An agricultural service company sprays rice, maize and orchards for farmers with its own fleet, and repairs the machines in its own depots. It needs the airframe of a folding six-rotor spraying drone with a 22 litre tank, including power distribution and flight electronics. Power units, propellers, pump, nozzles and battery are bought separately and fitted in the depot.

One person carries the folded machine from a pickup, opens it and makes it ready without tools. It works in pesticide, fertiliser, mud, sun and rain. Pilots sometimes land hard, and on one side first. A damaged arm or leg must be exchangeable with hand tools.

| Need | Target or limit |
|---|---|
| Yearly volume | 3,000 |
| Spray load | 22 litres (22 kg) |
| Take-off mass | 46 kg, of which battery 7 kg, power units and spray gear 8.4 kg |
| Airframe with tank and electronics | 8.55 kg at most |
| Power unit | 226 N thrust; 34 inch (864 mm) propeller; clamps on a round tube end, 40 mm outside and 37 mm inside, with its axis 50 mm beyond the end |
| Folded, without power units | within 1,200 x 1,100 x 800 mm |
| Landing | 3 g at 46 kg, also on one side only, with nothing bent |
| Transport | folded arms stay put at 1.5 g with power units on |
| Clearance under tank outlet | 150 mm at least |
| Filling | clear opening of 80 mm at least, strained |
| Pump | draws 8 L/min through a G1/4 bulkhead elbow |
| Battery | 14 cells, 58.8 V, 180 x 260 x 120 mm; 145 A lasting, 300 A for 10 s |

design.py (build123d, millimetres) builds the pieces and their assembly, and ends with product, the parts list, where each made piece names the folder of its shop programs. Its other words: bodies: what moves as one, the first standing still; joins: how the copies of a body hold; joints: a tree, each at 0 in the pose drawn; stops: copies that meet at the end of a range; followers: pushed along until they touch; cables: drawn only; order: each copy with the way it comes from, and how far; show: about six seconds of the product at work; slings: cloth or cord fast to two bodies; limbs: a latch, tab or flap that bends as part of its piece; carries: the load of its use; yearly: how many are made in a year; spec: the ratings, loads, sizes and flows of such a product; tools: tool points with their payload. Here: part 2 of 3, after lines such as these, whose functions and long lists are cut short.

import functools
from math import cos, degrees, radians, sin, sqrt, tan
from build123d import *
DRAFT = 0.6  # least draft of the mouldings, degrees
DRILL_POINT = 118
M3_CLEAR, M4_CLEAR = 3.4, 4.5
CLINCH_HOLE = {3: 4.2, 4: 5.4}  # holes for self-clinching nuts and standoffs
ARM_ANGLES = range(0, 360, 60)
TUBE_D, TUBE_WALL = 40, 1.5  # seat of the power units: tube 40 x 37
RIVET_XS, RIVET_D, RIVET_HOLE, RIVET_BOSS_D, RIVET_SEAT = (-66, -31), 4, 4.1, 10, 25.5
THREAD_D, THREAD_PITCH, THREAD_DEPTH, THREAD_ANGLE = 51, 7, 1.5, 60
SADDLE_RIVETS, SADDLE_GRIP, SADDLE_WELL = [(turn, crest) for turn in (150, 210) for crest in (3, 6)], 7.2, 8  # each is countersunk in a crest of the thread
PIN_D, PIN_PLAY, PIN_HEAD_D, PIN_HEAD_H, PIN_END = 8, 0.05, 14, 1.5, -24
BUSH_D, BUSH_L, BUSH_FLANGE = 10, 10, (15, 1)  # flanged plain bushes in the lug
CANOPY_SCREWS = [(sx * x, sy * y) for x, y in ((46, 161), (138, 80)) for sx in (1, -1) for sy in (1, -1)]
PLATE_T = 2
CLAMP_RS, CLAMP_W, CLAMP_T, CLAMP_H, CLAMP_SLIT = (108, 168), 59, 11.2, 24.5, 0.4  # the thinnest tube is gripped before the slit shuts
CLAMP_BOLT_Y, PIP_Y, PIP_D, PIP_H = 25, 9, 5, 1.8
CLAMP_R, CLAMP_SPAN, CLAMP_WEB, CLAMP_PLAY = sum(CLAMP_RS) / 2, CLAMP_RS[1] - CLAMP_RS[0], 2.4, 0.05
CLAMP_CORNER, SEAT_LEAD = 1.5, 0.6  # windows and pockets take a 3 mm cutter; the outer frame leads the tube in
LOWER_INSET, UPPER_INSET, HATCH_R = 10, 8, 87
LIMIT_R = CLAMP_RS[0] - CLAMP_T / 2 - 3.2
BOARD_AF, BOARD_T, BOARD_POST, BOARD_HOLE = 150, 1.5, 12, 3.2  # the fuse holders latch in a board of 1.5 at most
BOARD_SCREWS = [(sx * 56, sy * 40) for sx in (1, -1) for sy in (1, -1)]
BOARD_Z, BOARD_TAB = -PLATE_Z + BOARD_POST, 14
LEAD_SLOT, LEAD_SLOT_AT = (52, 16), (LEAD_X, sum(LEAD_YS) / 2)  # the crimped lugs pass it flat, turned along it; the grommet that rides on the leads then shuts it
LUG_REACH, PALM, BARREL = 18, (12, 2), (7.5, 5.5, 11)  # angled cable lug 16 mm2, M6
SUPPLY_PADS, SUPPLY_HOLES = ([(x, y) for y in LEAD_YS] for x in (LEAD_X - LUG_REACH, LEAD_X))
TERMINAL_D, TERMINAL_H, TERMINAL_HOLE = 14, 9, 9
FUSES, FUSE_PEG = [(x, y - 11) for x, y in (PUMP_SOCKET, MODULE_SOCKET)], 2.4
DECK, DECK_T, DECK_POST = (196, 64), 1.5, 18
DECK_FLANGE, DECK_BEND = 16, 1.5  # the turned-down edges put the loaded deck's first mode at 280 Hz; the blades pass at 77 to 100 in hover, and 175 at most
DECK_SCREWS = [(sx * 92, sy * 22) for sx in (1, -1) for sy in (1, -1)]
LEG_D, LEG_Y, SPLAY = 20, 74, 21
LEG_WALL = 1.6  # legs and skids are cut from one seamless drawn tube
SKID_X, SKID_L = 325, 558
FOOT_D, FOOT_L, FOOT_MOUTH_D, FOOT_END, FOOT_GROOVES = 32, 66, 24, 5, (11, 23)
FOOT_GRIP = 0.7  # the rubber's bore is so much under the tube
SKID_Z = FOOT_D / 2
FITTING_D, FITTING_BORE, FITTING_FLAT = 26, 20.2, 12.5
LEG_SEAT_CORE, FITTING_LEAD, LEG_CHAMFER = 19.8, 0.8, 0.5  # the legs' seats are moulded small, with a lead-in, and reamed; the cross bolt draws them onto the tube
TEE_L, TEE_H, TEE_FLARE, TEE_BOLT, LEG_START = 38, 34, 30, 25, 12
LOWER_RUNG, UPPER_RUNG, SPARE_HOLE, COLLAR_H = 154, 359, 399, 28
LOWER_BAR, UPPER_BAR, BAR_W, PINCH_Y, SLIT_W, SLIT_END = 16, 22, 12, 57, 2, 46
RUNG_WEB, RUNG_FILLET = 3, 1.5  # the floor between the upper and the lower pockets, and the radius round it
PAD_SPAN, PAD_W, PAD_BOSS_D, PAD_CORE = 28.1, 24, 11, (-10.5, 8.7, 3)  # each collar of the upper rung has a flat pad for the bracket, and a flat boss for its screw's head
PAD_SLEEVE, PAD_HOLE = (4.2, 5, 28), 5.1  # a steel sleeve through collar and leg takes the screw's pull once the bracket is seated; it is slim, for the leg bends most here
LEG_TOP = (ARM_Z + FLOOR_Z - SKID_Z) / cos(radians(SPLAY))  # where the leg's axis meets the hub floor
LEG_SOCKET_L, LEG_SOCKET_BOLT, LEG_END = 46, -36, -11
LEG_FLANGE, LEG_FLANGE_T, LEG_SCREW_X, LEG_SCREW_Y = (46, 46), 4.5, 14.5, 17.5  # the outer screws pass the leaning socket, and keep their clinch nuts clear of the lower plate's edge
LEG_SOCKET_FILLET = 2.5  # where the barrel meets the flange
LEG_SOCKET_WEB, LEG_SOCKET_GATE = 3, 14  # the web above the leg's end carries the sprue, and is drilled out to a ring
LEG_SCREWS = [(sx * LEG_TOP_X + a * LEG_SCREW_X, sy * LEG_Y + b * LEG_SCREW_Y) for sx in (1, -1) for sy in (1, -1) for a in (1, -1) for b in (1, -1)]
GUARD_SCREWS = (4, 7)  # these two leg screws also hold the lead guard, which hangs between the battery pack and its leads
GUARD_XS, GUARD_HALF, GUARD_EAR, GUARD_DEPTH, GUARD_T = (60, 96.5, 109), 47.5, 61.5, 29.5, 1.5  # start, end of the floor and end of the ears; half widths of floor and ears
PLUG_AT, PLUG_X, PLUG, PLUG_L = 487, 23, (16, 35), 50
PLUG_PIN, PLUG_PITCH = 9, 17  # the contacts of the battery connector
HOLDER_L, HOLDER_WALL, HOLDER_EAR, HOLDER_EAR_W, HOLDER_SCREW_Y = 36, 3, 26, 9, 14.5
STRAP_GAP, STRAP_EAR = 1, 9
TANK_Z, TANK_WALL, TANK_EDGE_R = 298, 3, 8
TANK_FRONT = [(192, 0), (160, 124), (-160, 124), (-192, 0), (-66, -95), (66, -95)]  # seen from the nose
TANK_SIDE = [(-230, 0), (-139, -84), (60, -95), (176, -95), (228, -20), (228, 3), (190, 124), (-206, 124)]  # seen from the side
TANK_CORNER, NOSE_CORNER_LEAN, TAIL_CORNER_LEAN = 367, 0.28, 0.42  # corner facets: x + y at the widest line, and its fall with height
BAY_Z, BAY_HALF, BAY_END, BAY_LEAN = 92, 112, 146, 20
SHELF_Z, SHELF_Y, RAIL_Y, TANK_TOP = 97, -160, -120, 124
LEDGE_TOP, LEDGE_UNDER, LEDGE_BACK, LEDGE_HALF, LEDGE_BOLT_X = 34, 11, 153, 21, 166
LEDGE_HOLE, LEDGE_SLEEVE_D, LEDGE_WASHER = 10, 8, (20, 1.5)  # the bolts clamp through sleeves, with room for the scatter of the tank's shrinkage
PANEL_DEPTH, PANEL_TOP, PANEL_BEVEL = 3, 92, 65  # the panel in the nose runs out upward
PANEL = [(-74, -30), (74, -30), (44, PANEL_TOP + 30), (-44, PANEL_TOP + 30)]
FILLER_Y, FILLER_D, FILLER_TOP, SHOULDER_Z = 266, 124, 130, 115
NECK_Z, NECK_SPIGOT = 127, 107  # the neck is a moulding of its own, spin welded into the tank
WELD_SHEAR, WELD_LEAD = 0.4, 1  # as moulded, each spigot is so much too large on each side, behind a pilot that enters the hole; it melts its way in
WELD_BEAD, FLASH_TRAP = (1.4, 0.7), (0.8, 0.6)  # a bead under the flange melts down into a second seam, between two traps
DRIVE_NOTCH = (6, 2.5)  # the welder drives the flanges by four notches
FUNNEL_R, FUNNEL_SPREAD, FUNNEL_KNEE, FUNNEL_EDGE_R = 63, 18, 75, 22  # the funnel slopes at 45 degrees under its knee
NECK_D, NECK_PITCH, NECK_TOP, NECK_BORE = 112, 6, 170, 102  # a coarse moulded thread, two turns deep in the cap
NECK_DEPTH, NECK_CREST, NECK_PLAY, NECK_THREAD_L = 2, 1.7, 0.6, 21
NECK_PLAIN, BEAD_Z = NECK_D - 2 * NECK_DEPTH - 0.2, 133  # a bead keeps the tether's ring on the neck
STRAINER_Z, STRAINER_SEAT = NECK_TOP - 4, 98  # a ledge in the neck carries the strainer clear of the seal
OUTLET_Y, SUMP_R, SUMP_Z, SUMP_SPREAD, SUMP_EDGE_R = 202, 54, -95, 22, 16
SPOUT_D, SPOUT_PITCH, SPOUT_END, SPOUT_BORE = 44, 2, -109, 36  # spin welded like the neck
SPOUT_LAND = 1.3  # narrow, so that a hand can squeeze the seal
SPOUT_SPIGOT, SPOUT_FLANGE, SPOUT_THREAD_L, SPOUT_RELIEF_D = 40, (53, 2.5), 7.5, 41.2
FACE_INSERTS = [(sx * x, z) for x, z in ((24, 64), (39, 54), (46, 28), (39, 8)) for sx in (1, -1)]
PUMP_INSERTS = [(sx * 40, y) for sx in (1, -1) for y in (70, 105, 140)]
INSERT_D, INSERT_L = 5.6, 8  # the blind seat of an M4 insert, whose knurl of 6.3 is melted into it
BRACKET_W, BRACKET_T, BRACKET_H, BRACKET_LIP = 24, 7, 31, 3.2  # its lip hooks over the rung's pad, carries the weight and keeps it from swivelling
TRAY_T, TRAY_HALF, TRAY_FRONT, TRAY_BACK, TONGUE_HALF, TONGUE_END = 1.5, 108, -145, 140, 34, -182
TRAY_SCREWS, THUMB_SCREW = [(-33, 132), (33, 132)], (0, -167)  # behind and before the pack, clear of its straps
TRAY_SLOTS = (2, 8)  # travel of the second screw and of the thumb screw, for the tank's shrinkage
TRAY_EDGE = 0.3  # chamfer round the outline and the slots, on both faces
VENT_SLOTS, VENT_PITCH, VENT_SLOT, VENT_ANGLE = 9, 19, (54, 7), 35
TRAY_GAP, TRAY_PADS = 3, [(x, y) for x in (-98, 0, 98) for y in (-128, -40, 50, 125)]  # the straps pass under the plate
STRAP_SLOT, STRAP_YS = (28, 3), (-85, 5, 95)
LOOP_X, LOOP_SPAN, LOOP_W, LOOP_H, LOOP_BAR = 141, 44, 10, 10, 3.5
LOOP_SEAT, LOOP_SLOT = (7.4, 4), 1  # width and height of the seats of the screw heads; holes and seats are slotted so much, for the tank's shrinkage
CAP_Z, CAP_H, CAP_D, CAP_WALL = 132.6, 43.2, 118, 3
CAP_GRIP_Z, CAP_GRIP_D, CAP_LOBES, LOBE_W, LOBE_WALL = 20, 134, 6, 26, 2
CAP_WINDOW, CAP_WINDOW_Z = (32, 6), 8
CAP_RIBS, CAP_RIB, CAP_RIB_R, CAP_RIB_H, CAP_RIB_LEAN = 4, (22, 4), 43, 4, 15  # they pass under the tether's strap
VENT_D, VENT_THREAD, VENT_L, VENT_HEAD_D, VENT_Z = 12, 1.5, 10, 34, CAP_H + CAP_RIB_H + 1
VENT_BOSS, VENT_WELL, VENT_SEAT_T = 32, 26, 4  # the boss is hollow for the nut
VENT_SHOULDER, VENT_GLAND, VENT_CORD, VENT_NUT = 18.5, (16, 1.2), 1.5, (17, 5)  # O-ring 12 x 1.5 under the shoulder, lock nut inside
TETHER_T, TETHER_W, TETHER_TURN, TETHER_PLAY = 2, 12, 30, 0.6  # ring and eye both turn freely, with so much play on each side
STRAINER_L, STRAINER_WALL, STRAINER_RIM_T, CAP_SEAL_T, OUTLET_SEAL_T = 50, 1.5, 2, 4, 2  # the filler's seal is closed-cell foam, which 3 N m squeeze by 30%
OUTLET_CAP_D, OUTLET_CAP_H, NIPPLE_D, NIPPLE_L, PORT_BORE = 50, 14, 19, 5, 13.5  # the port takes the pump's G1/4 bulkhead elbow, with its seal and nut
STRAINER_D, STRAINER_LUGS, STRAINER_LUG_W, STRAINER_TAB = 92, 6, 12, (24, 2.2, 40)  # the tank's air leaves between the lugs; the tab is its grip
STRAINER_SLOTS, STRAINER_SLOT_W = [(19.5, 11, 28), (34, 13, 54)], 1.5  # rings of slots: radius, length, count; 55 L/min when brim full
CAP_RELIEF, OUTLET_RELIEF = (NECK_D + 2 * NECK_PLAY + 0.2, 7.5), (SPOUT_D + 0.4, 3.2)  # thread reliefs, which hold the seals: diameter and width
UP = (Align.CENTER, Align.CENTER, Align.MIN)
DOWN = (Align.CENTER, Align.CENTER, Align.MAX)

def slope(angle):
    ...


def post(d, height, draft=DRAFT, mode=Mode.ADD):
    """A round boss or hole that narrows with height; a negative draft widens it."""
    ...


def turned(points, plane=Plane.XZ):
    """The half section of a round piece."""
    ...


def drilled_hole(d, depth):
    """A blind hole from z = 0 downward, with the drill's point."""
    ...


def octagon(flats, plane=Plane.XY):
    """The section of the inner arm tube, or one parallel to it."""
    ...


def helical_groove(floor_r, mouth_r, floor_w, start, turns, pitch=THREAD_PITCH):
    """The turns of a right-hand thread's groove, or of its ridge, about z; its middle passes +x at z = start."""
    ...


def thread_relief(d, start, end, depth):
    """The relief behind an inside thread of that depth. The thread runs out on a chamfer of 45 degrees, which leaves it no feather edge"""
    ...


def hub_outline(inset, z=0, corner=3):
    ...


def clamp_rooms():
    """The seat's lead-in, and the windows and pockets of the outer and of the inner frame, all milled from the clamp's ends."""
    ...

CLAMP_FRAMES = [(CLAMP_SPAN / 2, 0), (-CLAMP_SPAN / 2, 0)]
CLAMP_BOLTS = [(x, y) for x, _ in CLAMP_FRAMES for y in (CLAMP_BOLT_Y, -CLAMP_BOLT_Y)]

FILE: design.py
def make_root_clamp():
    """Two frames between the plates, milled from one block. The web between them and the pips pass the arm's bending to the plates without friction"""
    with BuildPart() as clamp:
        with BuildSketch() as plan:
            with Locations(*CLAMP_FRAMES):
                Rectangle(CLAMP_T, CLAMP_W)
            with Locations((0, -CLAMP_BOLT_Y)):
                Rectangle(CLAMP_SPAN, CLAMP_WEB)
            fillet(plan.vertices(), CLAMP_CORNER)
        extrude(amount=CLAMP_H, both=True)
        add(clamp_rooms(), mode=Mode.SUBTRACT)
        with Locations(Pos(0, 0, CLAMP_H), Pos(0, 0, -CLAMP_H) * Rot(180, 0, 0)):
            with Locations(*CLAMP_FRAMES), Locations((0, PIP_Y), (0, -PIP_Y)):
                Cylinder((PIP_D - 0.2) / 2, PIP_H, align=UP)
        extrude(octagon(TUBE_D + CLAMP_PLAY, Plane.YZ), amount=CLAMP_SPAN, both=True, mode=Mode.SUBTRACT)
        with Locations(*CLAMP_BOLTS):
            Cylinder(M4_CLEAR / 2, 2 * CLAMP_H, mode=Mode.SUBTRACT)
        Box(2 * CLAMP_SPAN, CLAMP_W, CLAMP_SLIT, align=(Align.CENTER, Align.MIN, Align.CENTER), mode=Mode.SUBTRACT)
    return clamp.part


def clamp_points(y):
    return [(Rot(0, 0, angle) * Pos(r, side * y)).position for angle in ARM_ANGLES for r in CLAMP_RS for side in (1, -1)]


def plate_blank(inset, bolt_hole):
    with BuildSketch() as plate:
        add(hub_outline(inset, corner=6))
        with Locations(*clamp_points(CLAMP_BOLT_Y)):
            Circle(bolt_hole / 2, mode=Mode.SUBTRACT)
        with Locations(*clamp_points(PIP_Y)):
            Circle(PIP_D / 2, mode=Mode.SUBTRACT)
        with PolarLocations(CLAMP_R, 6):
            RectangleRounded(42, 36, 8, mode=Mode.SUBTRACT)
        with Locations((0, 136), (0, -136)):
            RectangleRounded(54, 52, 12, mode=Mode.SUBTRACT)
    return plate.sketch


def make_lower_plate():
    with BuildPart() as plate:
        with BuildSketch():
            add(plate_blank(LOWER_INSET, CLINCH_HOLE[4]))
            with BuildSketch(mode=Mode.SUBTRACT) as window:  # the battery leads rise through it, and four tabs carry the board
                Circle(HATCH_R)
                for screw in map(Vector, BOARD_SCREWS):
                    SlotCenterPoint(screw * 1.5, screw, BOARD_TAB, mode=Mode.SUBTRACT)
                fillet(window.vertices().filter_by(lambda corner: abs(Vector(corner).length - HATCH_R) < 0.01 and abs(corner.Y) > 1), 5)
            with Locations(*LEG_SCREWS):
                Circle(CLINCH_HOLE[4] / 2, mode=Mode.SUBTRACT)
            with Locations(*BOARD_SCREWS):
                Circle(CLINCH_HOLE[3] / 2, mode=Mode.SUBTRACT)
        extrude(amount=PLATE_T)
    return plate.part


def make_upper_plate():
    with BuildPart() as plate:
        with BuildSketch():
            add(plate_blank(UPPER_INSET, M4_CLEAR))
            with Locations(*CANOPY_SCREWS, *DECK_SCREWS):
                Circle(CLINCH_HOLE[3] / 2, mode=Mode.SUBTRACT)
            Circle(HATCH_R, mode=Mode.SUBTRACT)  # the motor plugs are reached, and the board lifts out, through this hatch
            with PolarLocations(LIMIT_R, 6):
                Circle(6.5 / 2, mode=Mode.SUBTRACT)  # over the limit screws
            with Locations(*[Rot(0, 0, angle) * Pos(129, 0) for angle in (30, 150, 210, 330)]):
                RectangleRounded(40, 40, 10, mode=Mode.SUBTRACT)
            with GridLocations(232, 224, 2, 2):
                Circle(26 / 2, mode=Mode.SUBTRACT)
        extrude(amount=PLATE_T)
    return plate.part


def make_equipment_deck():
    """A channel along x; z = 0 under its web."""
    long, wide = DECK
    with BuildPart() as deck:
        with BuildSketch(Plane.YZ) as section:
            with Locations((0, DECK_T)):
                Rectangle(wide, DECK_FLANGE, align=(Align.CENTER, Align.MAX))
            Rectangle(wide - 2 * DECK_T, DECK_FLANGE, align=(Align.CENTER, Align.MAX), mode=Mode.SUBTRACT)
            fillet(section.vertices().group_by(Axis.Y)[-1], DECK_BEND + DECK_T)
            fillet(section.vertices().filter_by(lambda corner: abs(corner.Y) < 0.01), DECK_BEND)
        extrude(amount=long / 2, both=True)
        with Locations(*DECK_SCREWS):
            Cylinder(M3_CLEAR / 2, 2 * DECK_T, mode=Mode.SUBTRACT)
    return deck.part


def board_outline():
    a, b = BOARD_AF / 2, BOARD_AF / 2 - 35
    (long, wide), (x, y) = LEAD_SLOT, LEAD_SLOT_AT
    back, low, high = x - wide / 2 + 1, y - long / 2, y + long / 2
    notch = [(a, low), (back + 2, low), (back, low + 2), (back, high - 2), (back + 2, high), (a, high)]  # the battery leads rise here
    return [(a, -b), *notch, (a, b), (b, a), (-b, a), (-a, b), (-a, -b), (-b, -a), (b, -a)]


def make_distribution_board():
    with BuildPart() as board:
        with BuildSketch():
            Polygon(*board_outline(), align=None)
            with Locations(*BOARD_SCREWS):
                Circle(BOARD_HOLE / 2, mode=Mode.SUBTRACT)
            with Locations(*SUPPLY_PADS):
                Circle(TERMINAL_HOLE / 2, mode=Mode.SUBTRACT)
            with Locations(*FUSES):
                Circle(FUSE_PEG / 2, mode=Mode.SUBTRACT)
        extrude(amount=BOARD_T)
    return board.part


# ---------------------------------------------------------------- landing gear


def round_tube(length, holes, lead=0):
    """Leg tube along z, with (z, diameter) cross holes along x."""
    with BuildPart() as tube:
        with BuildSketch():
            Circle(LEG_D / 2)
            Circle(LEG_D / 2 - LEG_WALL, mode=Mode.SUBTRACT)
        extrude(amount=length)
        if lead:
            chamfer(tube.edges().filter_by(GeomType.CIRCLE).group_by(SortBy.RADIUS)[-1], lead)
        for z, d in holes:
            with Locations(Pos(0, 0, z) * Rot(0, 90, 0)):
                Cylinder(d / 2, 2 * LEG_D, mode=Mode.SUBTRACT)
    return tube.part


LEG_L = round(LEG_TOP + LEG_END - LEG_START, 1)
LEG_HOLES = [(TEE_BOLT - LEG_START, 3.2), (UPPER_RUNG - LEG_START, PAD_HOLE), (SPARE_HOLE - LEG_START, 3.2), (LEG_TOP + LEG_SOCKET_BOLT - LEG_START, 3.2)]
SKID_TUBE_L = SKID_L - 2 * FOOT_END
SKID_HOLES = [(SKID_TUBE_L / 2 + y, 3.2) for y in (-LEG_Y, LEG_Y)]


def make_leg():
    return round_tube(LEG_L, LEG_HOLES, LEG_CHAMFER)


def make_skid():
    return round_tube(SKID_TUBE_L, SKID_HOLES)


def make_foot():
    """z runs from its closed end toward its mouth."""
    r, bore = FOOT_D / 2, (LEG_D - FOOT_GRIP) / 2
    grooves = [point for z in FOOT_GROOVES for point in ((r, z - 1.5), (r - 2, z - 1), (r - 2, z + 1), (r, z + 1.5))]
    with BuildPart() as foot:
        revolve(turned([(0, 0), (r - 4, 0), (r, 4), *grooves, (r, 30), (FOOT_MOUTH_D / 2, FOOT_L), (bore + 0.8, FOOT_L), (bore, FOOT_L - 1.5), (bore, FOOT_END), (0, FOOT_END)]), Axis.Z)
    return foot.part


def bolt_flats(z):
    """Seats for the head and the nut of a cross bolt."""
    with Locations(*[Pos(0, 0, z) * Rot(0, turn, 0) * Pos(0, 0, FITTING_FLAT) for turn in (90, -90)]):
        post(7.5, 2, -5, Mode.SUBTRACT)


def seat_core(depth):
    """The core of a leg's seat with its lead-in, from the mouth on z = 0 inward."""
    with BuildPart() as core:
        post(LEG_SEAT_CORE, depth)
        post(FITTING_BORE + 2 * FITTING_LEAD, 2 * FITTING_LEAD, 45)
    return core.part


def tee_bores():
    """The two halves of the skid's bore, and the leg's with its shoulder."""
    bores = []
    for turn in (90, -90):
        with BuildPart() as bore:
            with Locations(Rot(turn, 0, 0)):
                post(FITTING_BORE, TEE_L / 2, -DRAFT)
        bores.append(bore.part)
    with BuildPart() as bore:
        post(LEG_D - 2 * LEG_WALL, LEG_START, -1)
        Cylinder(LEG_START - 0.6, TEE_L, rotation=(90, 0, 0), mode=Mode.SUBTRACT)
        add(Pos(0, 0, TEE_H) * Rot(180, 0, 0) * seat_core(TEE_H - LEG_START))
    return bores + [bore.part]


def tee_moulding():
    with BuildPart() as tee:
        Cylinder(FITTING_D / 2, TEE_L, rotation=(90, 0, 0))
        chamfer(tee.edges().filter_by(GeomType.CIRCLE), 0.6)
        with BuildSketch():
            Ellipse(FITTING_D / 2 - 0.1, TEE_FLARE / 2)
        with BuildSketch(Plane.XY.offset(TEE_H)):
            Circle(FITTING_D / 2 - 0.1)
        loft(ruled=True)
        add(tee_bores(), mode=Mode.SUBTRACT)
        for z in (0, TEE_BOLT):
            bolt_flats(z)
            with Locations(Pos(0, 0, z) * Rot(0, 90, 0)):
                Cylinder(M3_CLEAR / 2, 2 * FITTING_D, mode=Mode.SUBTRACT)
    return tee.part


def make_skid_tee():
    with BuildPart() as tee:
        add(tee_moulding())
        add(Pos(0, 0, TEE_H) * drilled_hole(FITTING_BORE, TEE_H - LEG_START), mode=Mode.SUBTRACT)
    return tee.part


def bracket_pad():
    """On a collar of the upper rung: the pad inboard, and the boss outboard."""
    face = PAD_SPAN / 2
    with BuildPart() as pad:
        with BuildSketch(Plane.YZ.offset(-face)):
            for turn in (0, 180):
                Trapezoid(PAD_W, COLLAR_H / 2, 90 - DRAFT, rotation=turn, align=(Align.CENTER, Align.MIN))
        extrude(amount=LEG_D / 2)
        chamfer(pad.faces().sort_by(Axis.X)[0].edges().filter_by(Axis.Y), 0.8)
        with Locations(Plane.YZ):
            Cylinder(PAD_BOSS_D / 2, face, align=UP)
    return pad.part


def rung_pocket(bar):
    with BuildPart() as pocket:
        with BuildSketch(Plane.XY.offset(RUNG_WEB / 2)):
            RectangleRounded(BAR_W - 5.5, 26.5, RUNG_FILLET + 0.2)
        extrude(amount=bar / 2, taper=-1)
        fillet(pocket.faces().sort_by(Axis.Z)[0].edges(), RUNG_FILLET)
    return pocket.part


def rung_moulding(bar, padded=False):
    """Two slit collars and the bar between them, cored out from above and below."""
    collars, halves = [(0, LEG_Y), (0, -LEG_Y)], [Rot(0, 0, 0), Rot(180, 0, 0)]
    with BuildPart() as rung:
        with BuildSketch():
            Rectangle(BAR_W, 2 * (LEG_Y - LEG_D / 2))
        extrude(amount=bar / 2, both=True, taper=DRAFT)
        with Locations(*collars), Locations(*halves):
            post(FITTING_D + 0.5, COLLAR_H / 2, 1)
        if padded:
            x, y, d = PAD_CORE
            add([Pos(*collar) * bracket_pad() for collar in collars])
            with Locations(*collars), Locations(*halves), Locations((x, y, 1.5), (x, -y, 1.5)):
                post(d, COLLAR_H / 2, -DRAFT, Mode.SUBTRACT)
        with Locations(*collars), Locations(*halves):
            post(LEG_D, COLLAR_H / 2, -0.8, Mode.SUBTRACT)
        with BuildSketch():
            with Locations((0, (LEG_Y + SLIT_END) / 2), (0, -(LEG_Y + SLIT_END) / 2)):
                Rectangle(SLIT_W, LEG_Y - SLIT_END)
        extrude(amount=COLLAR_H / 2, both=True, taper=-DRAFT, mode=Mode.SUBTRACT)
        with Locations(*halves), GridLocations(1, 29, 1, 3):
            add(rung_pocket(bar), mode=Mode.SUBTRACT)
    return rung.part


def rung(bar, padded):
    with BuildPart() as drilled:
        add(rung_moulding(bar, padded))
        with Locations(*[Pos(0, y) * Rot(0, 90, 0) for y in (PINCH_Y, -PINCH_Y)]):
            Cylinder(M3_CLEAR / 2, 2 * BAR_W, mode=Mode.SUBTRACT)
        if padded:
            with Locations(*[Pos(0, y) * Rot(0, 90, 0) for y in (LEG_Y, -LEG_Y)]):
                Cylinder(PAD_HOLE / 2, 2 * FITTING_D, mode=Mode.SUBTRACT)
    return drilled.part


def make_lower_rung():
    return rung(LOWER_BAR, padded=False)


def make_upper_rung():
    return rung(UPPER_BAR, padded=True)

HUB_FLOOR = Plane(Rot(0, SPLAY, 0))  # the hub's floor, as the leg socket sees it


def leg_socket_moulding():
    """z = 0 where the leg's axis meets the hub floor."""
    wide, long = LEG_FLANGE[0] * cos(radians(SPLAY)), LEG_FLANGE[1]
    with BuildPart() as socket:
        with BuildSketch(Plane.XY.offset(12)):
            RectangleRounded(wide, long, 5)
        extrude(amount=-28, taper=1)
        split(bisect_by=HUB_FLOOR.offset(-LEG_FLANGE_T), keep=Keep.TOP)
        with Locations(Pos(0, 0, 8) * Rot(180, 0, 0)):
            post(FITTING_D, LEG_SOCKET_L + 8)
        fillet(socket.edges(Select.NEW).sort_by(Axis.Z)[0], LEG_SOCKET_FILLET)
        with BuildSketch(Plane.YZ):
            Polygon((-long / 2 + 1, -2), (-FITTING_D / 2 + 1, -30), (FITTING_D / 2 - 1, -30), (long / 2 - 1, -2), align=None)
        gussets = extrude(amount=2, both=True, mode=Mode.PRIVATE)
        with BuildSketch(Plane.XY):
            Rectangle(3.2, long)
        add(gussets & extrude(amount=-31, taper=DRAFT, mode=Mode.PRIVATE))
        with BuildSketch(Plane.XZ):  # and two in the plane of the splay
            Polygon((1 - wide / 2, 6), (1 - FITTING_D / 2, -26), (FITTING_D / 2 - 1, -30), (wide / 2 - 1, -10), align=None)
        gussets = extrude(amount=2, both=True, mode=Mode.PRIVATE)
        with BuildSketch(Plane.XY.offset(7)):
            Rectangle(wide, 3.2)
        add(gussets & extrude(amount=-38, taper=DRAFT, mode=Mode.PRIVATE))
        split(bisect_by=HUB_FLOOR, keep=Keep.BOTTOM)
        add(Pos(0, 0, -LEG_SOCKET_L) * seat_core(LEG_SOCKET_L + LEG_END), mode=Mode.SUBTRACT)
        with Locations((0, 0, LEG_END + LEG_SOCKET_WEB)):
            post(LEG_D, 20, -1, Mode.SUBTRACT)
    return socket.part


def leg_flange_screws():
    return [HUB_FLOOR.location * Pos(a * LEG_SCREW_X, b * LEG_SCREW_Y, -LEG_FLANGE_T) for a in (1, -1) for b in (1, -1)]


def make_leg_socket():
    with BuildPart() as socket:
        add(leg_socket_moulding())
        add(Pos(0, 0, -LEG_SOCKET_L) * Rot(180, 0, 0) * drilled_hole(FITTING_BORE, LEG_SOCKET_L + LEG_END), mode=Mode.SUBTRACT)
        with Locations((0, 0, LEG_END)):
            Cylinder(LEG_SOCKET_GATE / 2, LEG_SOCKET_WEB, align=UP, mode=Mode.SUBTRACT)
        with Locations(*leg_flange_screws()):
            Cylinder(M4_CLEAR / 2, LEG_FLANGE_T, align=UP, mode=Mode.SUBTRACT)
        with Locations(Pos(0, 0, LEG_SOCKET_BOLT) * Rot(0, 90, 0)):
            Cylinder(M3_CLEAR / 2, 2 * FITTING_D, mode=Mode.SUBTRACT)
    return socket.part


def make_lead_guard():
    """A trough under the battery leads, in the hub's x and y; z = 0 under the flanges of the leg sockets."""
    (start, end, ear_end), lean = GUARD_XS, GUARD_DEPTH * slope(2)
    side = [(GUARD_HALF, -GUARD_DEPTH), (GUARD_HALF + lean, -GUARD_T), (GUARD_EAR + 1, -GUARD_T), (GUARD_EAR + 1, 0), (GUARD_HALF + lean - GUARD_T, 0), (GUARD_HALF - GUARD_T, -GUARD_DEPTH)]
    with BuildPart() as guard:
        with Locations(((start + 1 + end) / 2, 0, -GUARD_DEPTH)):
            Box(end - start - 1, 2 * GUARD_HALF - GUARD_T, GUARD_T, align=UP)
        fillet(guard.edges().filter_by(Axis.Y), 0.6)  # the leads may lie on these edges
        with BuildSketch(Plane.YZ.offset(start - 1)):
            Polygon(*side, align=None)
            Polygon(*[(-y, z) for y, z in reversed(side)], align=None)
        extrude(amount=ear_end - start + 2)
        with BuildSketch():
            with Locations(((start + ear_end) / 2, 0)):
                Rectangle(ear_end - start, 2 * GUARD_EAR)
        extrude(amount=-GUARD_DEPTH - 1, taper=DRAFT, mode=Mode.INTERSECT)
        with Locations(*[LEG_SCREWS[n - 1] for n in GUARD_SCREWS]):
            Cylinder(M4_CLEAR / 2, 4 * GUARD_T, mode=Mode.SUBTRACT)
    return guard.part


def plug_tunnel():
    with BuildPart() as tunnel:
        with BuildSketch(Plane.XZ.offset(-HOLDER_L / 2 - 1)):
            with Locations((PLUG_X, 0)):
                RectangleRounded(*PLUG, 3)
        extrude(amount=HOLDER_L + 2, taper=-0.5)
    return tunnel.part


def holder_screws():
    return [(y, z) for y in (HOLDER_SCREW_Y, -HOLDER_SCREW_Y) for z in (HOLDER_EAR, -HOLDER_EAR)]


def make_plug_holder():
    """A box for the battery plug, on two saddles; the leg runs along z."""
    base, top = LEG_D / 2 + 0.5, PLUG_X + PLUG[0] / 2 + HOLDER_WALL
    with BuildPart() as holder:
        with BuildSketch(Plane.YZ.offset(base)):
            RectangleRounded(HOLDER_L + 2, 2 * HOLDER_EAR + HOLDER_EAR_W, 3)
        extrude(amount=HOLDER_WALL, taper=1)
        with BuildSketch(Plane.YZ.offset(base)):
            with Locations((0, HOLDER_EAR), (0, -HOLDER_EAR)):
                RectangleRounded(HOLDER_L + 1, HOLDER_EAR_W - 1, 3)
        extrude(amount=STRAP_GAP / 2 - base, taper=1)
        with BuildSketch(Plane.YZ.offset(base + HOLDER_WALL)):
            RectangleRounded(HOLDER_L, PLUG[1] + 2 * HOLDER_WALL + 1, 1.5)
        extrude(amount=top - base - HOLDER_WALL, taper=1)
        chamfer(holder.faces().sort_by(Axis.X)[-1].edges(), 1)
        with BuildSketch(Plane.YZ.offset(base)):
            with GridLocations(16, 17, 2, 2):
                RectangleRounded(13, 14, 2)
        extrude(amount=PLUG_X - PLUG[0] / 2 - base - HOLDER_WALL, taper=2, mode=Mode.SUBTRACT)
        with BuildSketch(Plane.YZ.offset(top - 0.8)):
            with GridLocations(9, 1, 2, 1):
                Rectangle(2, PLUG[1] - 6)
        extrude(amount=1, taper=-5, mode=Mode.SUBTRACT)
        with BuildPart(mode=Mode.SUBTRACT):  # the saddles are cored out from the front
            with BuildSketch(Plane.YZ.offset(base + HOLDER_WALL)):
                with Locations((0, HOLDER_EAR), (0, -HOLDER_EAR)):
                    RectangleRounded(2 * HOLDER_SCREW_Y - 6.5, HOLDER_EAR_W - 4.5, 1)
            extrude(amount=-base, taper=1)
            Cylinder(LEG_D / 2 + 2.2, 4 * HOLDER_EAR, mode=Mode.SUBTRACT)
        Cylinder(LEG_D / 2, 4 * HOLDER_EAR, mode=Mode.SUBTRACT)
        add(plug_tunnel(), mode=Mode.SUBTRACT)
        with Locations(Plane.YZ), Locations(*holder_screws()):
            post(3.2, base + HOLDER_WALL, -DRAFT, Mode.SUBTRACT)
    return holder.part


def make_back_strap():
    """Closes a saddle of the plug holder round the leg."""
    with BuildPart() as strap:
        with BuildSketch(Plane.YZ.offset(-STRAP_GAP / 2)):
            RectangleRounded(HOLDER_L + 1, HOLDER_EAR_W - 1, 3)
        extrude(amount=-LEG_D / 2 - HOLDER_WALL, taper=1)
        with BuildSketch():
            Circle(LEG_D / 2 + HOLDER_WALL)
            Rectangle(2 * STRAP_EAR, 2 * HOLDER_L)
            Circle(LEG_D / 2, mode=Mode.SUBTRACT)
        extrude(amount=HOLDER_EAR_W, both=True, mode=Mode.INTERSECT)
        with Locations(*[Pos(0, y) * Rot(0, -90, 0) for y in (HOLDER_SCREW_Y, -HOLDER_SCREW_Y)]):
            post(2.4, STRAP_EAR, mode=Mode.SUBTRACT)
    return strap.part


def on_leg(x, z):
    """A point of the leg's plane, as the product's x and the tank's z."""
    point = (Pos(SKID_X, 0, SKID_Z) * Rot(0, -SPLAY, 0) * Pos(x, 0, z)).position
    return point.X, point.Z - TANK_Z


def bracket_section():
    """Outline and void of the tank bracket, from the bolt in its foot."""
    face, hook = -PAD_SPAN / 2, UPPER_RUNG + COLLAR_H / 2
    at = lambda x, z: (on_leg(x, z)[0] - LEDGE_BOLT_X, on_leg(x, z)[1] - LEDGE_TOP)
    along = lambda x, height: (at(x, UPPER_RUNG)[0] - (height - at(x, UPPER_RUNG)[1]) * slope(SPLAY), height)
    top, back = BRACKET_H, LEDGE_BACK + 4 - LEDGE_BOLT_X
    outline = [(back, 0), along(face, 0), at(face, hook), at(face + BRACKET_LIP, hook), along(face + BRACKET_LIP, top), (back, top)]
    void = [(back + 2, BRACKET_T), along(face - BRACKET_T, BRACKET_T), along(face - BRACKET_T, top - 2), (back + 2, top - 2)]
    return outline, void, at(face, UPPER_RUNG)


def bracket_profile():
    outline, void, _ = bracket_section()
    with BuildSketch(Plane.XZ) as section:
        Polygon(*outline, align=None)
        Polygon(*void, align=None, mode=Mode.SUBTRACT)
        fillet(section.vertices(), 0.8)
    return section.sketch


def make_tank_bracket():
    bolt_x, bolt_z = bracket_section()[2]
    with BuildPart() as bracket:
        extrude(bracket_profile(), amount=BRACKET_W / 2, both=True)
        Cylinder(5 / 2, BRACKET_T, align=UP, mode=Mode.SUBTRACT)  # M5
        with Locations(Pos(bolt_x, 0, bolt_z) * Rot(0, 90 - SPLAY, 0)):
            Cylinder(4 / 2, BRACKET_T, align=DOWN, mode=Mode.SUBTRACT)  # M4
    return bracket.part


# ---------------------------------------------------------------- tank


def rounded(solid, radius, grow):
    """A convex solid with all edges rounded, and grown or shrunk all round."""
    core = Solid.make_box(900, 900, 900, Plane((-450, -450, -450)))
    for face in solid.faces():
        core = core.split(Plane(face).offset(-radius), keep=Keep.BOTTOM)
    return core.offset_3d([], radius + grow, kind=Kind.ARC)


def tank_hull():
    with BuildPart() as hull:
        with BuildSketch(Plane.XZ):
            Polygon(*TANK_FRONT, align=None)
        extrude(amount=300, both=True)
        with BuildSketch(Plane.YZ):
            Polygon(*TANK_SIDE, align=None)
        extrude(amount=300, both=True, mode=Mode.INTERSECT)
        for side in (1, -1):
            for end, lean in ((-1, NOSE_CORNER_LEAN), (1, TAIL_CORNER_LEAN)):
                for rise in (lean, -NOSE_CORNER_LEAN):
                    split(bisect_by=Plane((side * TANK_CORNER, 0, 0), z_dir=(side, end, rise)), keep=Keep.BOTTOM)
    return hull.part


def tank_niches(z, way, wall=0):
    """The four niches over or under the ledges."""
    with BuildPart() as niche:
        with BuildSketch(Plane.XY.offset(z)):
            Rectangle(55, 2 * LEDGE_HALF, align=(Align.MIN, Align.CENTER))
        extrude(amount=way * 110, taper=-1.5)
    return [rounded(Rot(0, 0, turn) * Pos(LEDGE_BACK, y) * niche.part, 3, wall) for turn in (0, 180) for y in (LEG_Y, -LEG_Y)]


def tank_hollows(wall):
    """Battery bay, nose shelf and niches."""
    hollows = []
    with BuildPart() as bay:
        with BuildSketch(Plane.XY.offset(BAY_Z)):
            Polygon((-BAY_HALF, -300), (BAY_HALF, -300), (BAY_HALF, BAY_END), (-BAY_HALF, BAY_END), align=None)
        extrude(amount=60, taper=-BAY_LEAN)
    hollows.append((bay.part, 3))
    with BuildPart() as shelf:
        with BuildSketch(Plane.YZ):
            Polygon((-300, SHELF_Z), (SHELF_Y, SHELF_Z), (2 * RAIL_Y - SHELF_Y, 2 * TANK_TOP - SHELF_Z), (-300, 2 * TANK_TOP - SHELF_Z), align=None)
        extrude(amount=250, both=True)
    hollows.append((shelf.part, 5))
    return [rounded(hollow, radius, wall) for hollow, radius in hollows] + tank_niches(LEDGE_TOP, 1, wall) + tank_niches(LEDGE_UNDER, -1, wall)


def panel_floor():
    """The floor of the panel in the tank's sloping front: its y runs up the face, its z outward."""
    (y0, z0), (y1, z1) = TANK_SIDE[0], TANK_SIDE[-1]
    face = Plane((0, y0, z0), x_dir=(1, 0, 0), z_dir=(0, z0 - z1, y1 - y0))
    return Plane(face.location * Pos(0, 0, -PANEL_DEPTH) * Rot(degrees(PANEL_DEPTH / PANEL_TOP), 0, 0))


def tank_inserts():
    """Mouths of the M4 inserts, z pointing out of the tank."""
    pump = [Pos(x, y, SUMP_Z) * Rot(180, 0, 0) for x, y in PUMP_INSERTS]
    nose = [panel_floor().location * Pos(x, y) for x, y in FACE_INSERTS]
    tray = [Pos(x, y, BAY_Z) for x, y in (*TRAY_SCREWS, THUMB_SCREW)]
    loops = [Pos(x, y, TANK_TOP) for x in (LOOP_X, -LOOP_X) for y in (LOOP_SPAN / 2, -LOOP_SPAN / 2)]
    return pump + nose + tray + loops


def ledge_bolts():
    return [(x, y) for x in (LEDGE_BOLT_X, -LEDGE_BOLT_X) for y in (LEG_Y, -LEG_Y)]


def tail_plan(y, r, spread, z):
    """An arc round y, with two flanks that spread into the tank."""
    side = (r * cos(radians(spread)), y + r * sin(radians(spread)))
    root = (side[0] + (side[1] - 150) * slope(spread), 150)
    with BuildSketch(Plane.XY.offset(z)) as plan:
        with BuildLine():
            ThreePointArc(side, (0, y + r), (-side[0], side[1]))
            Polyline((-side[0], side[1]), (-root[0], root[1]), root, side)
        make_face()
    return plan.sketch


def tank_funnel(wall):
    """The rounded tail that carries the filler."""
    underside = Plane((0, FILLER_Y + FUNNEL_R, FUNNEL_KNEE), z_dir=(0, 1, -1)).offset(-wall)
    with BuildPart() as funnel:
        extrude(tail_plan(FILLER_Y, FUNNEL_R - wall, FUNNEL_SPREAD, SHOULDER_Z - wall), amount=300, dir=(0, 0, -1))
        split(bisect_by=underside, keep=Keep.BOTTOM)
        fillet(funnel.faces().filter_by(underside)[0].edges().sort_by(Axis.Y)[1:], FUNNEL_EDGE_R - wall)
        split(bisect_by=Plane.XY.offset(-40), keep=Keep.TOP)
        split(bisect_by=Plane.ZX.offset(175), keep=Keep.TOP)
    return funnel.part


@functools.cache
def insert_seat(skin):
    """The blind hole of an insert; with skin, the boss round it."""
    with BuildPart() as seat:
        Cylinder(INSERT_D / 2 + skin, INSERT_L + 3 + skin, align=DOWN)
        if skin:
            fillet(seat.edges().group_by(Axis.Z)[0], TANK_WALL + 0.7)
    return seat.part


@functools.cache
def tank_body(wall=0):
    """The tank as a solid; with wall, the room in it."""
    with BuildPart() as sump:
        extrude(tail_plan(OUTLET_Y, SUMP_R - wall, SUMP_SPREAD, SUMP_Z + wall), amount=120, dir=(0, 0, 1))
        fillet(sump.edges().group_by(Axis.Z)[0].sort_by(Axis.Y)[1:], SUMP_EDGE_R - wall)
        split(bisect_by=Plane.ZX.offset(165), keep=Keep.TOP)
    hull, funnel = rounded(tank_hull(), TANK_EDGE_R, -wall), tank_funnel(wall)
    hollows = tank_hollows(wall)
    with BuildPart() as body:
        add([hull, funnel, sump.part])
        with Locations((0, FILLER_Y, SHOULDER_Z - 10)):
            post(FILLER_D - 2 * wall, NECK_Z - SHOULDER_Z + 10 - wall, 1)
        if wall:  # the powder rounds off the inside edges under the filler
            with Locations((0, FILLER_Y, SHOULDER_Z - wall)):
                post(FILLER_D - 2 * wall + 4.2, 2.3, 45)
            (y0, z0), (y1, z1) = TANK_SIDE[-3:-1]
            with Locations(Pos(0, y1 + (y0 - y1) * (z1 - SHOULDER_Z) / (z1 - z0), SHOULDER_Z) * Rot(-36, 0, 0) * Pos(0, 0, -wall)):
                Box(2 * FUNNEL_R + 44, wall, wall, align=DOWN)
        for hollow in hollows:
            add(hollow, mode=Mode.SUBTRACT)
        with BuildSketch(panel_floor().offset(-wall)):
            Polygon(*PANEL, align=None)
        extrude(amount=PANEL_DEPTH + wall + 2, taper=-PANEL_BEVEL, mode=Mode.SUBTRACT)
        for mouth in tank_inserts():
            skin = 0.9 * wall if mouth.position.Z == TANK_TOP else wall  # less powder reaches the rails
            add(mouth * Pos(0, 0, 1) * insert_seat(skin), mode=Mode.SUBTRACT)
        with Locations((0, 0, LEDGE_UNDER - 1)), Locations(*ledge_bolts()):
            post(LEDGE_HOLE + 2 * wall, LEDGE_TOP - LEDGE_UNDER + 2, mode=Mode.SUBTRACT)  # hollow columns for the bolts
    return body.part


def make_tank():
    with BuildPart() as tank:
        add(tank_body())
        add(tank_body(TANK_WALL), mode=Mode.SUBTRACT)
        with Locations((0, FILLER_Y, NECK_Z)):
            Cylinder(NECK_SPIGOT / 2, 4 * TANK_WALL, mode=Mode.SUBTRACT)
        with Locations((0, OUTLET_Y, SUMP_Z)):
            Cylinder(SPOUT_SPIGOT / 2, 4 * TANK_WALL, mode=Mode.SUBTRACT)
    return tank.part


def weld_face(hole, welded):
    """Spigot and flange face of a fitting that is spin welded into the wall under z = 0, from its tip outward: as moulded, or as welded, with its flash."""
    r, tip, (bead, high), (trap, deep) = hole / 2, -TANK_WALL - WELD_LEAD, WELD_BEAD, FLASH_TRAP
    if welded:
        return [(r - 0.4, tip), (r + 0.15, tip + 0.3), (r + 0.25, -TANK_WALL), (r, -TANK_WALL), (r, 0)]
    spigot = r + WELD_SHEAR
    groove = lambda start: [(start, 0), (start + 0.1, deep), (start + trap - 0.1, deep), (start + trap, 0)]
    return [(r - 0.4, tip), (r - 0.15, -TANK_WALL), (spigot, 0.6 - TANK_WALL), *groove(spigot), (spigot + trap + bead / 2, -high), *groove(spigot + trap + bead)]


def drive_notches(d, start, height):
    """In the rim of a flange of diameter d."""
    wide, deep = DRIVE_NOTCH
    with BuildSketch(Plane.XY.offset(start)) as notches:
        with PolarLocations(d / 2, 4, 45):
            RectangleRounded(2 * deep, wide, 1)
    extrude(notches.sketch, amount=height, mode=Mode.SUBTRACT)


def filler_neck(welded):
    """z = 0 on the tank's shoulder."""
    r, plain, bore, flange, top = NECK_D / 2, NECK_PLAIN / 2, NECK_BORE / 2, FILLER_TOP - NECK_Z, NECK_TOP - NECK_Z
    ledge, seat, bead, start = STRAINER_Z - NECK_Z, STRAINER_SEAT / 2, BEAD_Z - NECK_Z, top - NECK_THREAD_L
    outside = [*weld_face(NECK_SPIGOT, welded), (FILLER_D / 2 - 0.5, 0), (FILLER_D / 2 - 0.5, flange), (plain, flange), (plain, bead - 0.7), (r, bead - 0.5), (r, bead + 0.5), (plain, bead + 2.5),
               (plain, top - 0.6), (plain - 0.3, top)]
    inside = [(bore + 0.1, top), (bore, ledge), (seat, ledge), (seat + 0.1, ledge - 1.5), (bore, ledge - 2), (bore + 0.45, -TANK_WALL - WELD_LEAD)]
    with BuildPart() as neck:
        revolve(turned(outside + inside), Axis.Z)
        add(helical_groove(r, plain - 0.3, NECK_CREST, start, 3, NECK_PITCH))
        drive_notches(FILLER_D - 1, 0, flange)
    return neck.part


def make_filler_neck():
    return filler_neck(welded=True)


def spout_moulding(stock=0, welded=False):
    """z = 0 under the tank. stock: draft that is turned off."""
    r, bore, end = SPOUT_D / 2, SPOUT_BORE / 2, SPOUT_END - SUMP_Z
    flange_d, flange_t = SPOUT_FLANGE
    with BuildPart() as spout:
        revolve(turned([(bore + 0.2, TANK_WALL + WELD_LEAD), *[(x, -z) for x, z in weld_face(SPOUT_SPIGOT, welded)], (flange_d / 2, 0), (flange_d / 2, -flange_t), (r + stock, -flange_t), (r + stock / 3, end + 1.2),
                        (bore + SPOUT_LAND, end), (bore, end)]), Axis.Z)
        drive_notches(flange_d, 0, -flange_t)
    return spout.part


def outlet_spout(welded):
    with BuildPart() as spout:
        add(spout_moulding(welded=welded))
        thread_end, flange = SPOUT_END - SUMP_Z + SPOUT_THREAD_L, -SPOUT_FLANGE[1]
        revolve(turned([(SPOUT_RELIEF_D / 2, thread_end), (SPOUT_D, thread_end), (SPOUT_D, flange), (SPOUT_RELIEF_D / 2, flange)]), Axis.Z, mode=Mode.SUBTRACT)
    return spout.part


def make_outlet_spout():
    return outlet_spout(welded=True)


def battery_plate_blank():
    half = [(TONGUE_HALF - 14, TONGUE_END), (TONGUE_HALF, TRAY_FRONT), (TRAY_HALF, TRAY_FRONT), (TRAY_HALF, TRAY_BACK)]
    with BuildSketch() as plan:
        Polygon(*half, *[(-x, y) for x, y in reversed(half)], align=None)
        fillet(plan.vertices(), 10)
        for side in (1, -1):
            with Locations((side * 45, -5)), GridLocations(1, VENT_PITCH, 1, VENT_SLOTS):
                SlotOverall(*VENT_SLOT, rotation=side * VENT_ANGLE, mode=Mode.SUBTRACT)
        with Locations(*[(x, y) for x in (-98, -88, 0, 88, 98) for y in STRAP_YS]):
            SlotOverall(*STRAP_SLOT, rotation=90, mode=Mode.SUBTRACT)  # for 25 mm battery straps
        with Locations(TRAY_SCREWS[0]):
            Circle(M4_CLEAR / 2, mode=Mode.SUBTRACT)
        for place, travel, turn in zip((TRAY_SCREWS[1], THUMB_SCREW), TRAY_SLOTS, (0, 90)):
            with Locations(place):
                SlotCenterToCenter(travel, M4_CLEAR, rotation=turn, mode=Mode.SUBTRACT)
    return plan.sketch


def handled_contours(face):
    """What hand, pack and straps meet on a face of the battery plate: all contours but the screw holes."""
    return [wire for wire in face.wires() if wire.length > 2 * STRAP_SLOT[0]]


def make_battery_plate():
    with BuildPart() as plate:
        extrude(battery_plate_blank(), amount=TRAY_T)
        chamfer([edge for face in plate.faces().filter_by(Plane.XY) for wire in handled_contours(face) for edge in wire.edges()], TRAY_EDGE)
    return plate.part


def make_strap_loop():
    seat_w, seat_z = LOOP_SEAT
    with BuildPart() as loop:
        with BuildSketch(Plane.XY.offset(LOOP_H)):
            SlotCenterToCenter(LOOP_SPAN + LOOP_SLOT, LOOP_W + 1, rotation=90)
        extrude(amount=-LOOP_H, taper=1.5)
        with BuildSketch(Plane.YZ):
            Trapezoid(LOOP_SPAN - LOOP_SLOT - LOOP_W, LOOP_H - LOOP_BAR, 85, align=(Align.CENTER, Align.MIN))
        extrude(amount=LOOP_W, both=True, mode=Mode.SUBTRACT)
        for wide, z in ((M4_CLEAR, 0), (seat_w, seat_z)):
            with BuildSketch(Plane.XY.offset(z)):
                with GridLocations(1, LOOP_SPAN, 1, 2):
                    SlotCenterToCenter(LOOP_SLOT, wide, rotation=90)
            extrude(amount=LOOP_H, taper=-1, mode=Mode.SUBTRACT)
    return loop.part


def cap_windows(reach):
    """The two openings in the cap's skirt, out to reach."""
    windows = []
    for plane in (Plane.YZ, Plane.YZ.rotated((0, 0, 180))):
        with BuildPart() as window:
            with BuildSketch(plane.offset(NECK_D / 2 - 5)):
                with Locations((0, CAP_WINDOW_Z)):
                    SlotOverall(*CAP_WINDOW)
            extrude(amount=reach - NECK_D / 2 + 5, taper=-1)
        windows.append(window.part)
    return windows


@functools.cache
def filler_cap_moulding():
    r, bore, top = CAP_D / 2, NECK_D / 2 + NECK_PLAY, CAP_H
    minor = bore - NECK_DEPTH
    proud, high = CAP_GRIP_D / 2 - r, CAP_H - CAP_GRIP_Z - 3
    with BuildPart() as cap:
        revolve(turned([(0, top), (r - 2.3, top), (r - 0.3, top - 2), (r, CAP_GRIP_Z), (r - 0.3, 0), (bore + 0.35, 0), (bore + 0.15, CAP_GRIP_Z - 1), (minor + 0.1, CAP_GRIP_Z), (minor - 0.1, top - CAP_WALL), (0, top - CAP_WALL)]), Axis.Z)
        with BuildSketch(Plane.XY.offset(CAP_GRIP_Z)):
            with PolarLocations(r, CAP_LOBES, 90):
                RectangleRounded(2 * proud, LOBE_W, 3.5)
        extrude(amount=high, taper=1)
        with BuildPart(mode=Mode.SUBTRACT):  # the lobes are cored from below
            with BuildSketch(Plane.XY.offset(CAP_GRIP_Z)):
                with PolarLocations(r, CAP_LOBES, 90):
                    RectangleRounded(2 * (proud - LOBE_WALL), LOBE_W - 2 * LOBE_WALL, 3.5 - LOBE_WALL)
            extrude(amount=high - LOBE_WALL, taper=1)
            with Locations((0, 0, CAP_GRIP_Z)):
                post(CAP_D, high, -DRAFT, Mode.SUBTRACT)
        with Locations((0, 0, CAP_GRIP_Z)):
            Cone(minor + 0.1, minor - 0.1, top - CAP_WALL - CAP_GRIP_Z, align=UP, mode=Mode.SUBTRACT)
        with BuildSketch(Plane.XY.offset(top)):
            with PolarLocations(CAP_RIB_R, CAP_RIBS, 45):
                SlotOverall(*CAP_RIB)
        extrude(amount=CAP_RIB_H, taper=CAP_RIB_LEAN)
        with Locations((0, 0, top)):
            post(VENT_BOSS, VENT_Z - top, 5)
        with Locations((0, 0, top - CAP_WALL)):
            post(VENT_WELL, VENT_Z - VENT_SEAT_T - top + CAP_WALL, 5, Mode.SUBTRACT)
        with Locations((0, 0, VENT_Z - VENT_SEAT_T)):
            post(VENT_D + 0.3, VENT_SEAT_T, -1, Mode.SUBTRACT)
        with Locations((0, 0, VENT_Z - VENT_GLAND[1])):
            post(*VENT_GLAND, -1, Mode.SUBTRACT)
        add(cap_windows(r + 1), mode=Mode.SUBTRACT)
    return cap.part


def cap_groove():
    """Floor radius and width of the cap's thread groove, and z where it passes +x with the seal squeezed."""
    return NECK_D / 2 + NECK_PLAY, NECK_CREST, round(NECK_TOP - NECK_THREAD_L - CAP_Z + NECK_PLAY * slope(THREAD_ANGLE / 2), 1)


def make_filler_cap():
    (major, width, start), floor = cap_groove(), CAP_H - CAP_WALL
    with BuildPart() as cap:
        add(filler_cap_moulding())
        add(thread_relief(CAP_RELIEF[0], floor - CAP_RELIEF[1], floor, NECK_DEPTH), mode=Mode.SUBTRACT)
        for turn in helical_groove(major, major - NECK_DEPTH - 0.3, width, start, 3, NECK_PITCH):
            add(turn, mode=Mode.SUBTRACT)
    return cap.part


def make_strainer():
    """Hangs by its lugs in the neck, with z = 0 on the ledge"""
    r, wall = STRAINER_D / 2, STRAINER_WALL
    foot, (tab_w, tab_t, tab_h) = r - STRAINER_L * slope(3), STRAINER_TAB
    with BuildPart() as strainer:
        revolve(turned([(0, -STRAINER_L), (foot, -STRAINER_L), (r, 0), (r, STRAINER_RIM_T), (r - wall, STRAINER_RIM_T), (foot - wall, wall - STRAINER_L), (0, wall - STRAINER_L)]), Axis.Z)
        with BuildSketch():
            Circle(NECK_BORE / 2 - 0.4)
            Circle(r - wall / 2, mode=Mode.SUBTRACT)
            with PolarLocations(r, STRAINER_LUGS):
                Rectangle(STRAINER_LUG_W, STRAINER_LUG_W, mode=Mode.INTERSECT)
        extrude(amount=STRAINER_RIM_T)
        with BuildSketch(Plane.XY.offset(wall - STRAINER_L)):
            SlotOverall(tab_w, tab_t)
        extrude(amount=tab_h, taper=DRAFT)
        with BuildSketch(Plane.XY.offset(-STRAINER_L)):
            for radius, length, count in STRAINER_SLOTS:
                with PolarLocations(radius, count):
                    SlotOverall(length, STRAINER_SLOT_W)
        extrude(amount=wall, mode=Mode.SUBTRACT)
    return strainer.part


def flat_ring(bore, outside, thickness):
    with BuildPart() as ring:
        with BuildSketch():
            Circle(outside / 2)
            Circle(bore / 2, mode=Mode.SUBTRACT)
        extrude(amount=thickness)
    return ring.part


def make_filler_seal():
    return flat_ring(NECK_BORE, CAP_RELIEF[0] + 0.6, CAP_SEAL_T)


def make_outlet_seal():
    return flat_ring(SPOUT_BORE - 2, SPOUT_D - 0.5, OUTLET_SEAL_T)


def outlet_cap_moulding():
    """z = 0 on its floor, inside."""
    r, wall, minor = OUTLET_CAP_D / 2, 2.5, SPOUT_D / 2 - 0.54 * SPOUT_PITCH
    top = OUTLET_CAP_H - wall
    with BuildPart() as cap:
        revolve(turned([(minor - 0.06, 0), (minor + 0.06, top - 1.5), (SPOUT_D / 2 + 0.5, top), (r, top), (r - 0.3, 1 - wall), (r - 1.3, -wall), (NIPPLE_D / 2, -wall), (NIPPLE_D / 2 - 0.3, -wall - NIPPLE_L),
                        (PORT_BORE / 2 + 0.1, -wall - NIPPLE_L), (PORT_BORE / 2, 0)]), Axis.Z)
        with Locations(Pos(0, 0, top) * Rot(180, 0, 0)), PolarLocations(r - 0.4, 16):
            post(2.6, top, 1)
    return cap.part


def make_outlet_cap():
    with BuildPart() as cap:
        add(outlet_cap_moulding())
        Cylinder(SPOUT_D / 2, OUTLET_CAP_H, align=UP, mode=Mode.SUBTRACT)
        Cylinder(OUTLET_RELIEF[0] / 2, OUTLET_RELIEF[1], align=UP, mode=Mode.SUBTRACT)
    return cap.part


TETHER_RISE = CAP_Z + VENT_Z - FILLER_TOP  # from the neck's shoulder to the top of the cap's boss


def tether_ends():
    """The ring round the neck and the eye on the vent, each with its piece of strap."""
    ends = []
    for bore, outside in ((NECK_PLAIN, FILLER_D - 2), (VENT_SHOULDER, VENT_HEAD_D - 3)):
        with BuildSketch() as end:
            Circle(outside / 2)
            Rectangle(TETHER_W, FILLER_D / 2 + 3, align=(Align.CENTER, Align.MIN))
            Circle(bore / 2 + TETHER_PLAY, mode=Mode.SUBTRACT)
        ends.append(end.sketch)
    return ends


def make_tether():
    ring, eye = tether_ends()
    r = (TETHER_RISE + TETHER_T) / 2
    with BuildPart() as tether:
        extrude(ring, amount=TETHER_T)
        extrude(Pos(0, 0, TETHER_RISE) * eye, amount=TETHER_T)
        with BuildSketch(Plane.YZ):
            with Locations((FILLER_D / 2 + 3, r)):
                Circle(r)
                Circle(r - TETHER_T, mode=Mode.SUBTRACT)
                Rectangle(r, 2 * r, align=(Align.MIN, Align.CENTER), mode=Mode.INTERSECT)
        extrude(amount=TETHER_W / 2, both=True)
    return tether.part


# ---------------------------------------------------------------- bought parts

CAP_HEADS = {3: (5.5, 3, 2.5), 4: (7, 4, 3), 5: (8.5, 5, 4)}  # ISO 4762: head, height, key
BUTTON_HEADS = {3: (5.7, 1.65, 2), 4: (7.6, 2.2, 2.5), 5: (9.5, 2.75, 3), 6: (10.5, 3.3, 4)}  # ISO 7380
SCREW_COLLARS = {4: (9.4, 0.8), 5: (11.8, 1)}  # ISO 7380-2
LOCK_NUTS = {3: (5.5, 2.4, 4), 4: (7, 3.2, 5)}  # ISO 10511: flats, hexagon, height
CLINCH_NUTS = {3: (6.3, 1.5), 4: (7.9, 2)}


def key_socket(key, top, depth):
    with BuildSketch(Plane.XY.offset(top)) as socket:
        RegularPolygon(key / 2, 6, major_radius=False)
    extrude(socket.sketch, amount=-depth, mode=Mode.SUBTRACT)


def make_cap_screw(d, length):
    head, height, key = CAP_HEADS[d]
    with BuildPart() as screw:
        Cylinder(head / 2, height, align=UP)
        Cylinder(d / 2, length, align=DOWN)
        key_socket(key, height, 0.55 * height)
    return screw.part


def make_button_screw(d, length):
    head, height, key = BUTTON_HEADS[d]
    with BuildPart() as screw:
        revolve(turned([(0, -length), (d / 2, -length), (d / 2, 0), (head / 2, 0), (head / 2, 0.15 * height), (0.4 * head, 0.6 * height), (0.22 * head, height), (0, height)]), Axis.Z)
        key_socket(key, height, 0.6 * height)
    return screw.part


def make_collar_screw(d, length):
    collar, thick = SCREW_COLLARS[d]
    with BuildPart() as screw:
        add(make_button_screw(d, length))
        Cylinder(collar / 2, thick, align=UP)
    return screw.part


def make_tapping_screw(length):
    with BuildPart() as screw:
        revolve(turned([(0, -length), (0.3, -length), (1.45, 2.3 - length), (1.45, 0), (2.75, 0), (2.75, 1.4), (1.8, 2.4), (0, 2.4)]), Axis.Z)
        with Locations((0, 0, 2.4)), PolarLocations(0, 2, angular_range=180):
            Box(3, 0.6, 1.4, align=DOWN, mode=Mode.SUBTRACT)
    return screw.part


def make_thumb_screw():
    with BuildPart() as screw:
        revolve(turned([(0, -10), (2, -10), (2, 0), (4, 0), (4, 6), (8, 6), (8, 9), (7.5, 9.5), (0, 9.5)]), Axis.Z)
    return screw.part


def make_lock_nut(d):
    flats, hexagon, height = LOCK_NUTS[d]
    with BuildPart() as nut:
        with BuildSketch():
            RegularPolygon(flats / 2, 6, major_radius=False)
        extrude(amount=hexagon)
        Cylinder(0.47 * flats, height, align=UP)
        Cylinder(d / 2, height, align=UP, mode=Mode.SUBTRACT)
    return nut.part


def make_clinch_nut(d):
    body, height = CLINCH_NUTS[d]
    with BuildPart() as nut:
        revolve(turned([(d / 2, -0.9), (CLINCH_HOLE[d] / 2, -0.9), (CLINCH_HOLE[d] / 2, 0), (body / 2, 0), (body / 2, height), (d / 2, height)]), Axis.Z)
    return nut.part


def make_insert():
    with BuildPart() as insert:
        revolve(turned([(2, 0), (INSERT_D / 2, 0), (INSERT_D / 2, -INSERT_L), (2, -INSERT_L)]), Axis.Z)
    return insert.part

def make_bush():
    r, bore, (flange, thick) = BUSH_D / 2, PIN_D / 2, BUSH_FLANGE
    with BuildPart() as bush:
        revolve(turned([(bore + 0.4, thick), (flange / 2, thick), (flange / 2, 0), (r, 0), (r, thick + 0.8 - BUSH_L), (r - 0.3, thick - BUSH_L), (bore, thick - BUSH_L), (bore, thick - 0.4)]), Axis.Z)
    return bush.part


def make_rivet(grip, countersunk=False):
    r, rim = RIVET_D / 2, SADDLE_WELL / 2
    dome = [(0, 0.3), (1.2, 0.3), (1.2, 1.7), (2.7, 1.4), (4.2, 0.6), (4.2, 0), (r, 0)]
    flush = [(0, -1), (1.2, -1), (1.2, 0), (rim, 0), (r, (r - rim) / slope(DRILL_POINT / 2))]
    with BuildPart() as rivet:
        revolve(turned([*(flush if countersunk else dome), (r, -grip), (2.9, -grip - 0.3), (2.9, -grip - 1.6), (r, -grip - 4), (0, -grip - 4)]), Axis.Z)
    return rivet.part


def make_o_ring(bore, cord):
    with BuildPart() as ring:
        Torus((bore + cord) / 2, cord / 2)
    return ring.part


def make_pad():
    with BuildPart() as pad:
        Cylinder(10 / 2, TRAY_GAP, align=DOWN)
    return pad.part


def make_blind_grommet(hole, bore, flange, panel):
    """The panel's face lies on z = 0; a skin closes that end."""
    r, rim, lip, skin = hole / 2, flange / 2, 2, 0.8
    with BuildPart() as grommet:
        revolve(turned([(0, lip), (rim - 1, lip), (rim, 0), (r, 0), (r, -panel), (rim, -panel), (rim - 1, -panel - lip), (0, -panel - lip)]), Axis.Z)
        with Locations((0, 0, lip - skin)):
            Cylinder(bore / 2, panel + 2 * lip, align=DOWN, mode=Mode.SUBTRACT)
    return grommet.part


def make_terminal():
    """A brass bush that is soldered into the board, whose top lies on z = 0."""
    r, spigot = TERMINAL_D / 2, TERMINAL_HOLE / 2 - 0.05
    with BuildPart() as terminal:
        revolve(turned([(3, TERMINAL_H), (r - 0.5, TERMINAL_H), (r, TERMINAL_H - 0.5), (r, 0), (spigot, 0), (spigot, -BOARD_T - 0.5), (spigot - 0.5, -BOARD_T - 1), (3, -BOARD_T - 1)]), Axis.Z)
    return terminal.part


def make_cable_lug():
    """Its palm lies on z = 0, and its barrel points down."""
    (wide, thick), (outside, bore, length), neck = PALM, BARREL, 5
    with BuildPart() as lug:
        with BuildSketch():
            with Locations(((LUG_REACH + thick / 2 - wide / 2) / 2, 0)):
                RectangleRounded(LUG_REACH + thick / 2 + wide / 2, wide, 0.5)
            Circle(6.4 / 2, mode=Mode.SUBTRACT)
        extrude(amount=thick)
        with BuildSketch():
            with Locations((LUG_REACH, 0)):
                Rectangle(thick, wide - 1)
        extrude(amount=-neck)
        with Locations(Pos(LUG_REACH, 0, -neck - length)):
            Cylinder(outside / 2, length + 2, align=UP)
            Cylinder(bore / 2, length, align=UP, mode=Mode.SUBTRACT)
    return lug.part


def make_pump_socket():
    """M12 panel socket, A-coded; its flange lies on z = 0 and the plug comes from +z."""
    with BuildPart() as socket:
        with BuildSketch():
            RegularPolygon(19 / 2, 6, major_radius=False)
        extrude(amount=4)
        Cylinder(16 / 2, 15, align=DOWN)
        revolve(turned([(4.1, 4), (6, 4), (6, -5), (4.1, -5)]), Axis.Z, mode=Mode.SUBTRACT)
        with Locations((0, 0, 4)), GridLocations(3.9, 3.9, 2, 2):
            Cylinder(1.2 / 2, 8, align=DOWN, mode=Mode.SUBTRACT)
        with Locations((0, 0, -15)), GridLocations(3.9, 3.9, 2, 2):
            Cylinder(1.6 / 2, 4, align=DOWN)
    return socket.part


def make_vent():
    """A breather valve; its head keeps the tether's eye on its shoulder."""
    r, head, rise = VENT_D / 2, VENT_HEAD_D / 2, TETHER_T + TETHER_PLAY
    with BuildPart() as vent:
        revolve(turned([(0, rise + 2.5), (head - 1.5, rise + 2.5), (head, rise + 1), (head, rise), (VENT_SHOULDER / 2, rise), (VENT_SHOULDER / 2, 0), (r, 0), (r, -VENT_L), (r - 2, -VENT_L), (r - 2, rise), (0, rise)]), Axis.Z)
    return vent.part


def make_panel_nut(d, flats, height):
    with BuildPart() as nut:
        with BuildSketch():
            RegularPolygon(flats / 2, 6, major_radius=False)
            Circle(d / 2, mode=Mode.SUBTRACT)
        extrude(amount=-height)
    return nut.part


def make_battery_plug():
    """Its mouth looks toward -y; y = 0 behind its rim."""
    wide, high = PLUG
    with BuildPart() as plug:
        with BuildSketch(Plane.XZ):
            RectangleRounded(wide, high, 3)
        extrude(amount=-HOLDER_L - 9)
        with BuildSketch(Plane.XZ.offset(-HOLDER_L - 9)):
            RectangleRounded(wide - 3, high - 8, 3)
        extrude(amount=HOLDER_L + 9 - PLUG_L)
        with BuildSketch(Plane.XZ):
            RectangleRounded(wide + 2, high + 2, 4)
        extrude(amount=2)
        with BuildSketch(Plane.XZ.offset(2)):
            RectangleRounded(wide - 4, high - 4, 2)
        extrude(amount=-16, mode=Mode.SUBTRACT)
        with BuildSketch(Plane.XZ):
            with GridLocations(1, PLUG_PITCH, 1, 2):
                Circle(PLUG_PIN / 2)
        extrude(amount=-14)
    return plug.part


def make_unit(size):
    """A cased electronic unit with a row of sockets at each end."""
    wide, long, high = size
    with BuildPart() as unit:
        with BuildSketch():
            RectangleRounded(wide, long, 3)
        extrude(amount=high)
        chamfer(unit.edges().group_by(Axis.Z)[-1], 1)
        with Locations((0, long / 2, high / 2), (0, -long / 2, high / 2)):
            Box(wide - 8, 3, high - 6, mode=Mode.SUBTRACT)
    return unit.part


# ---------------------------------------------------------------- places

FLIP = Rot(180, 0, 0)
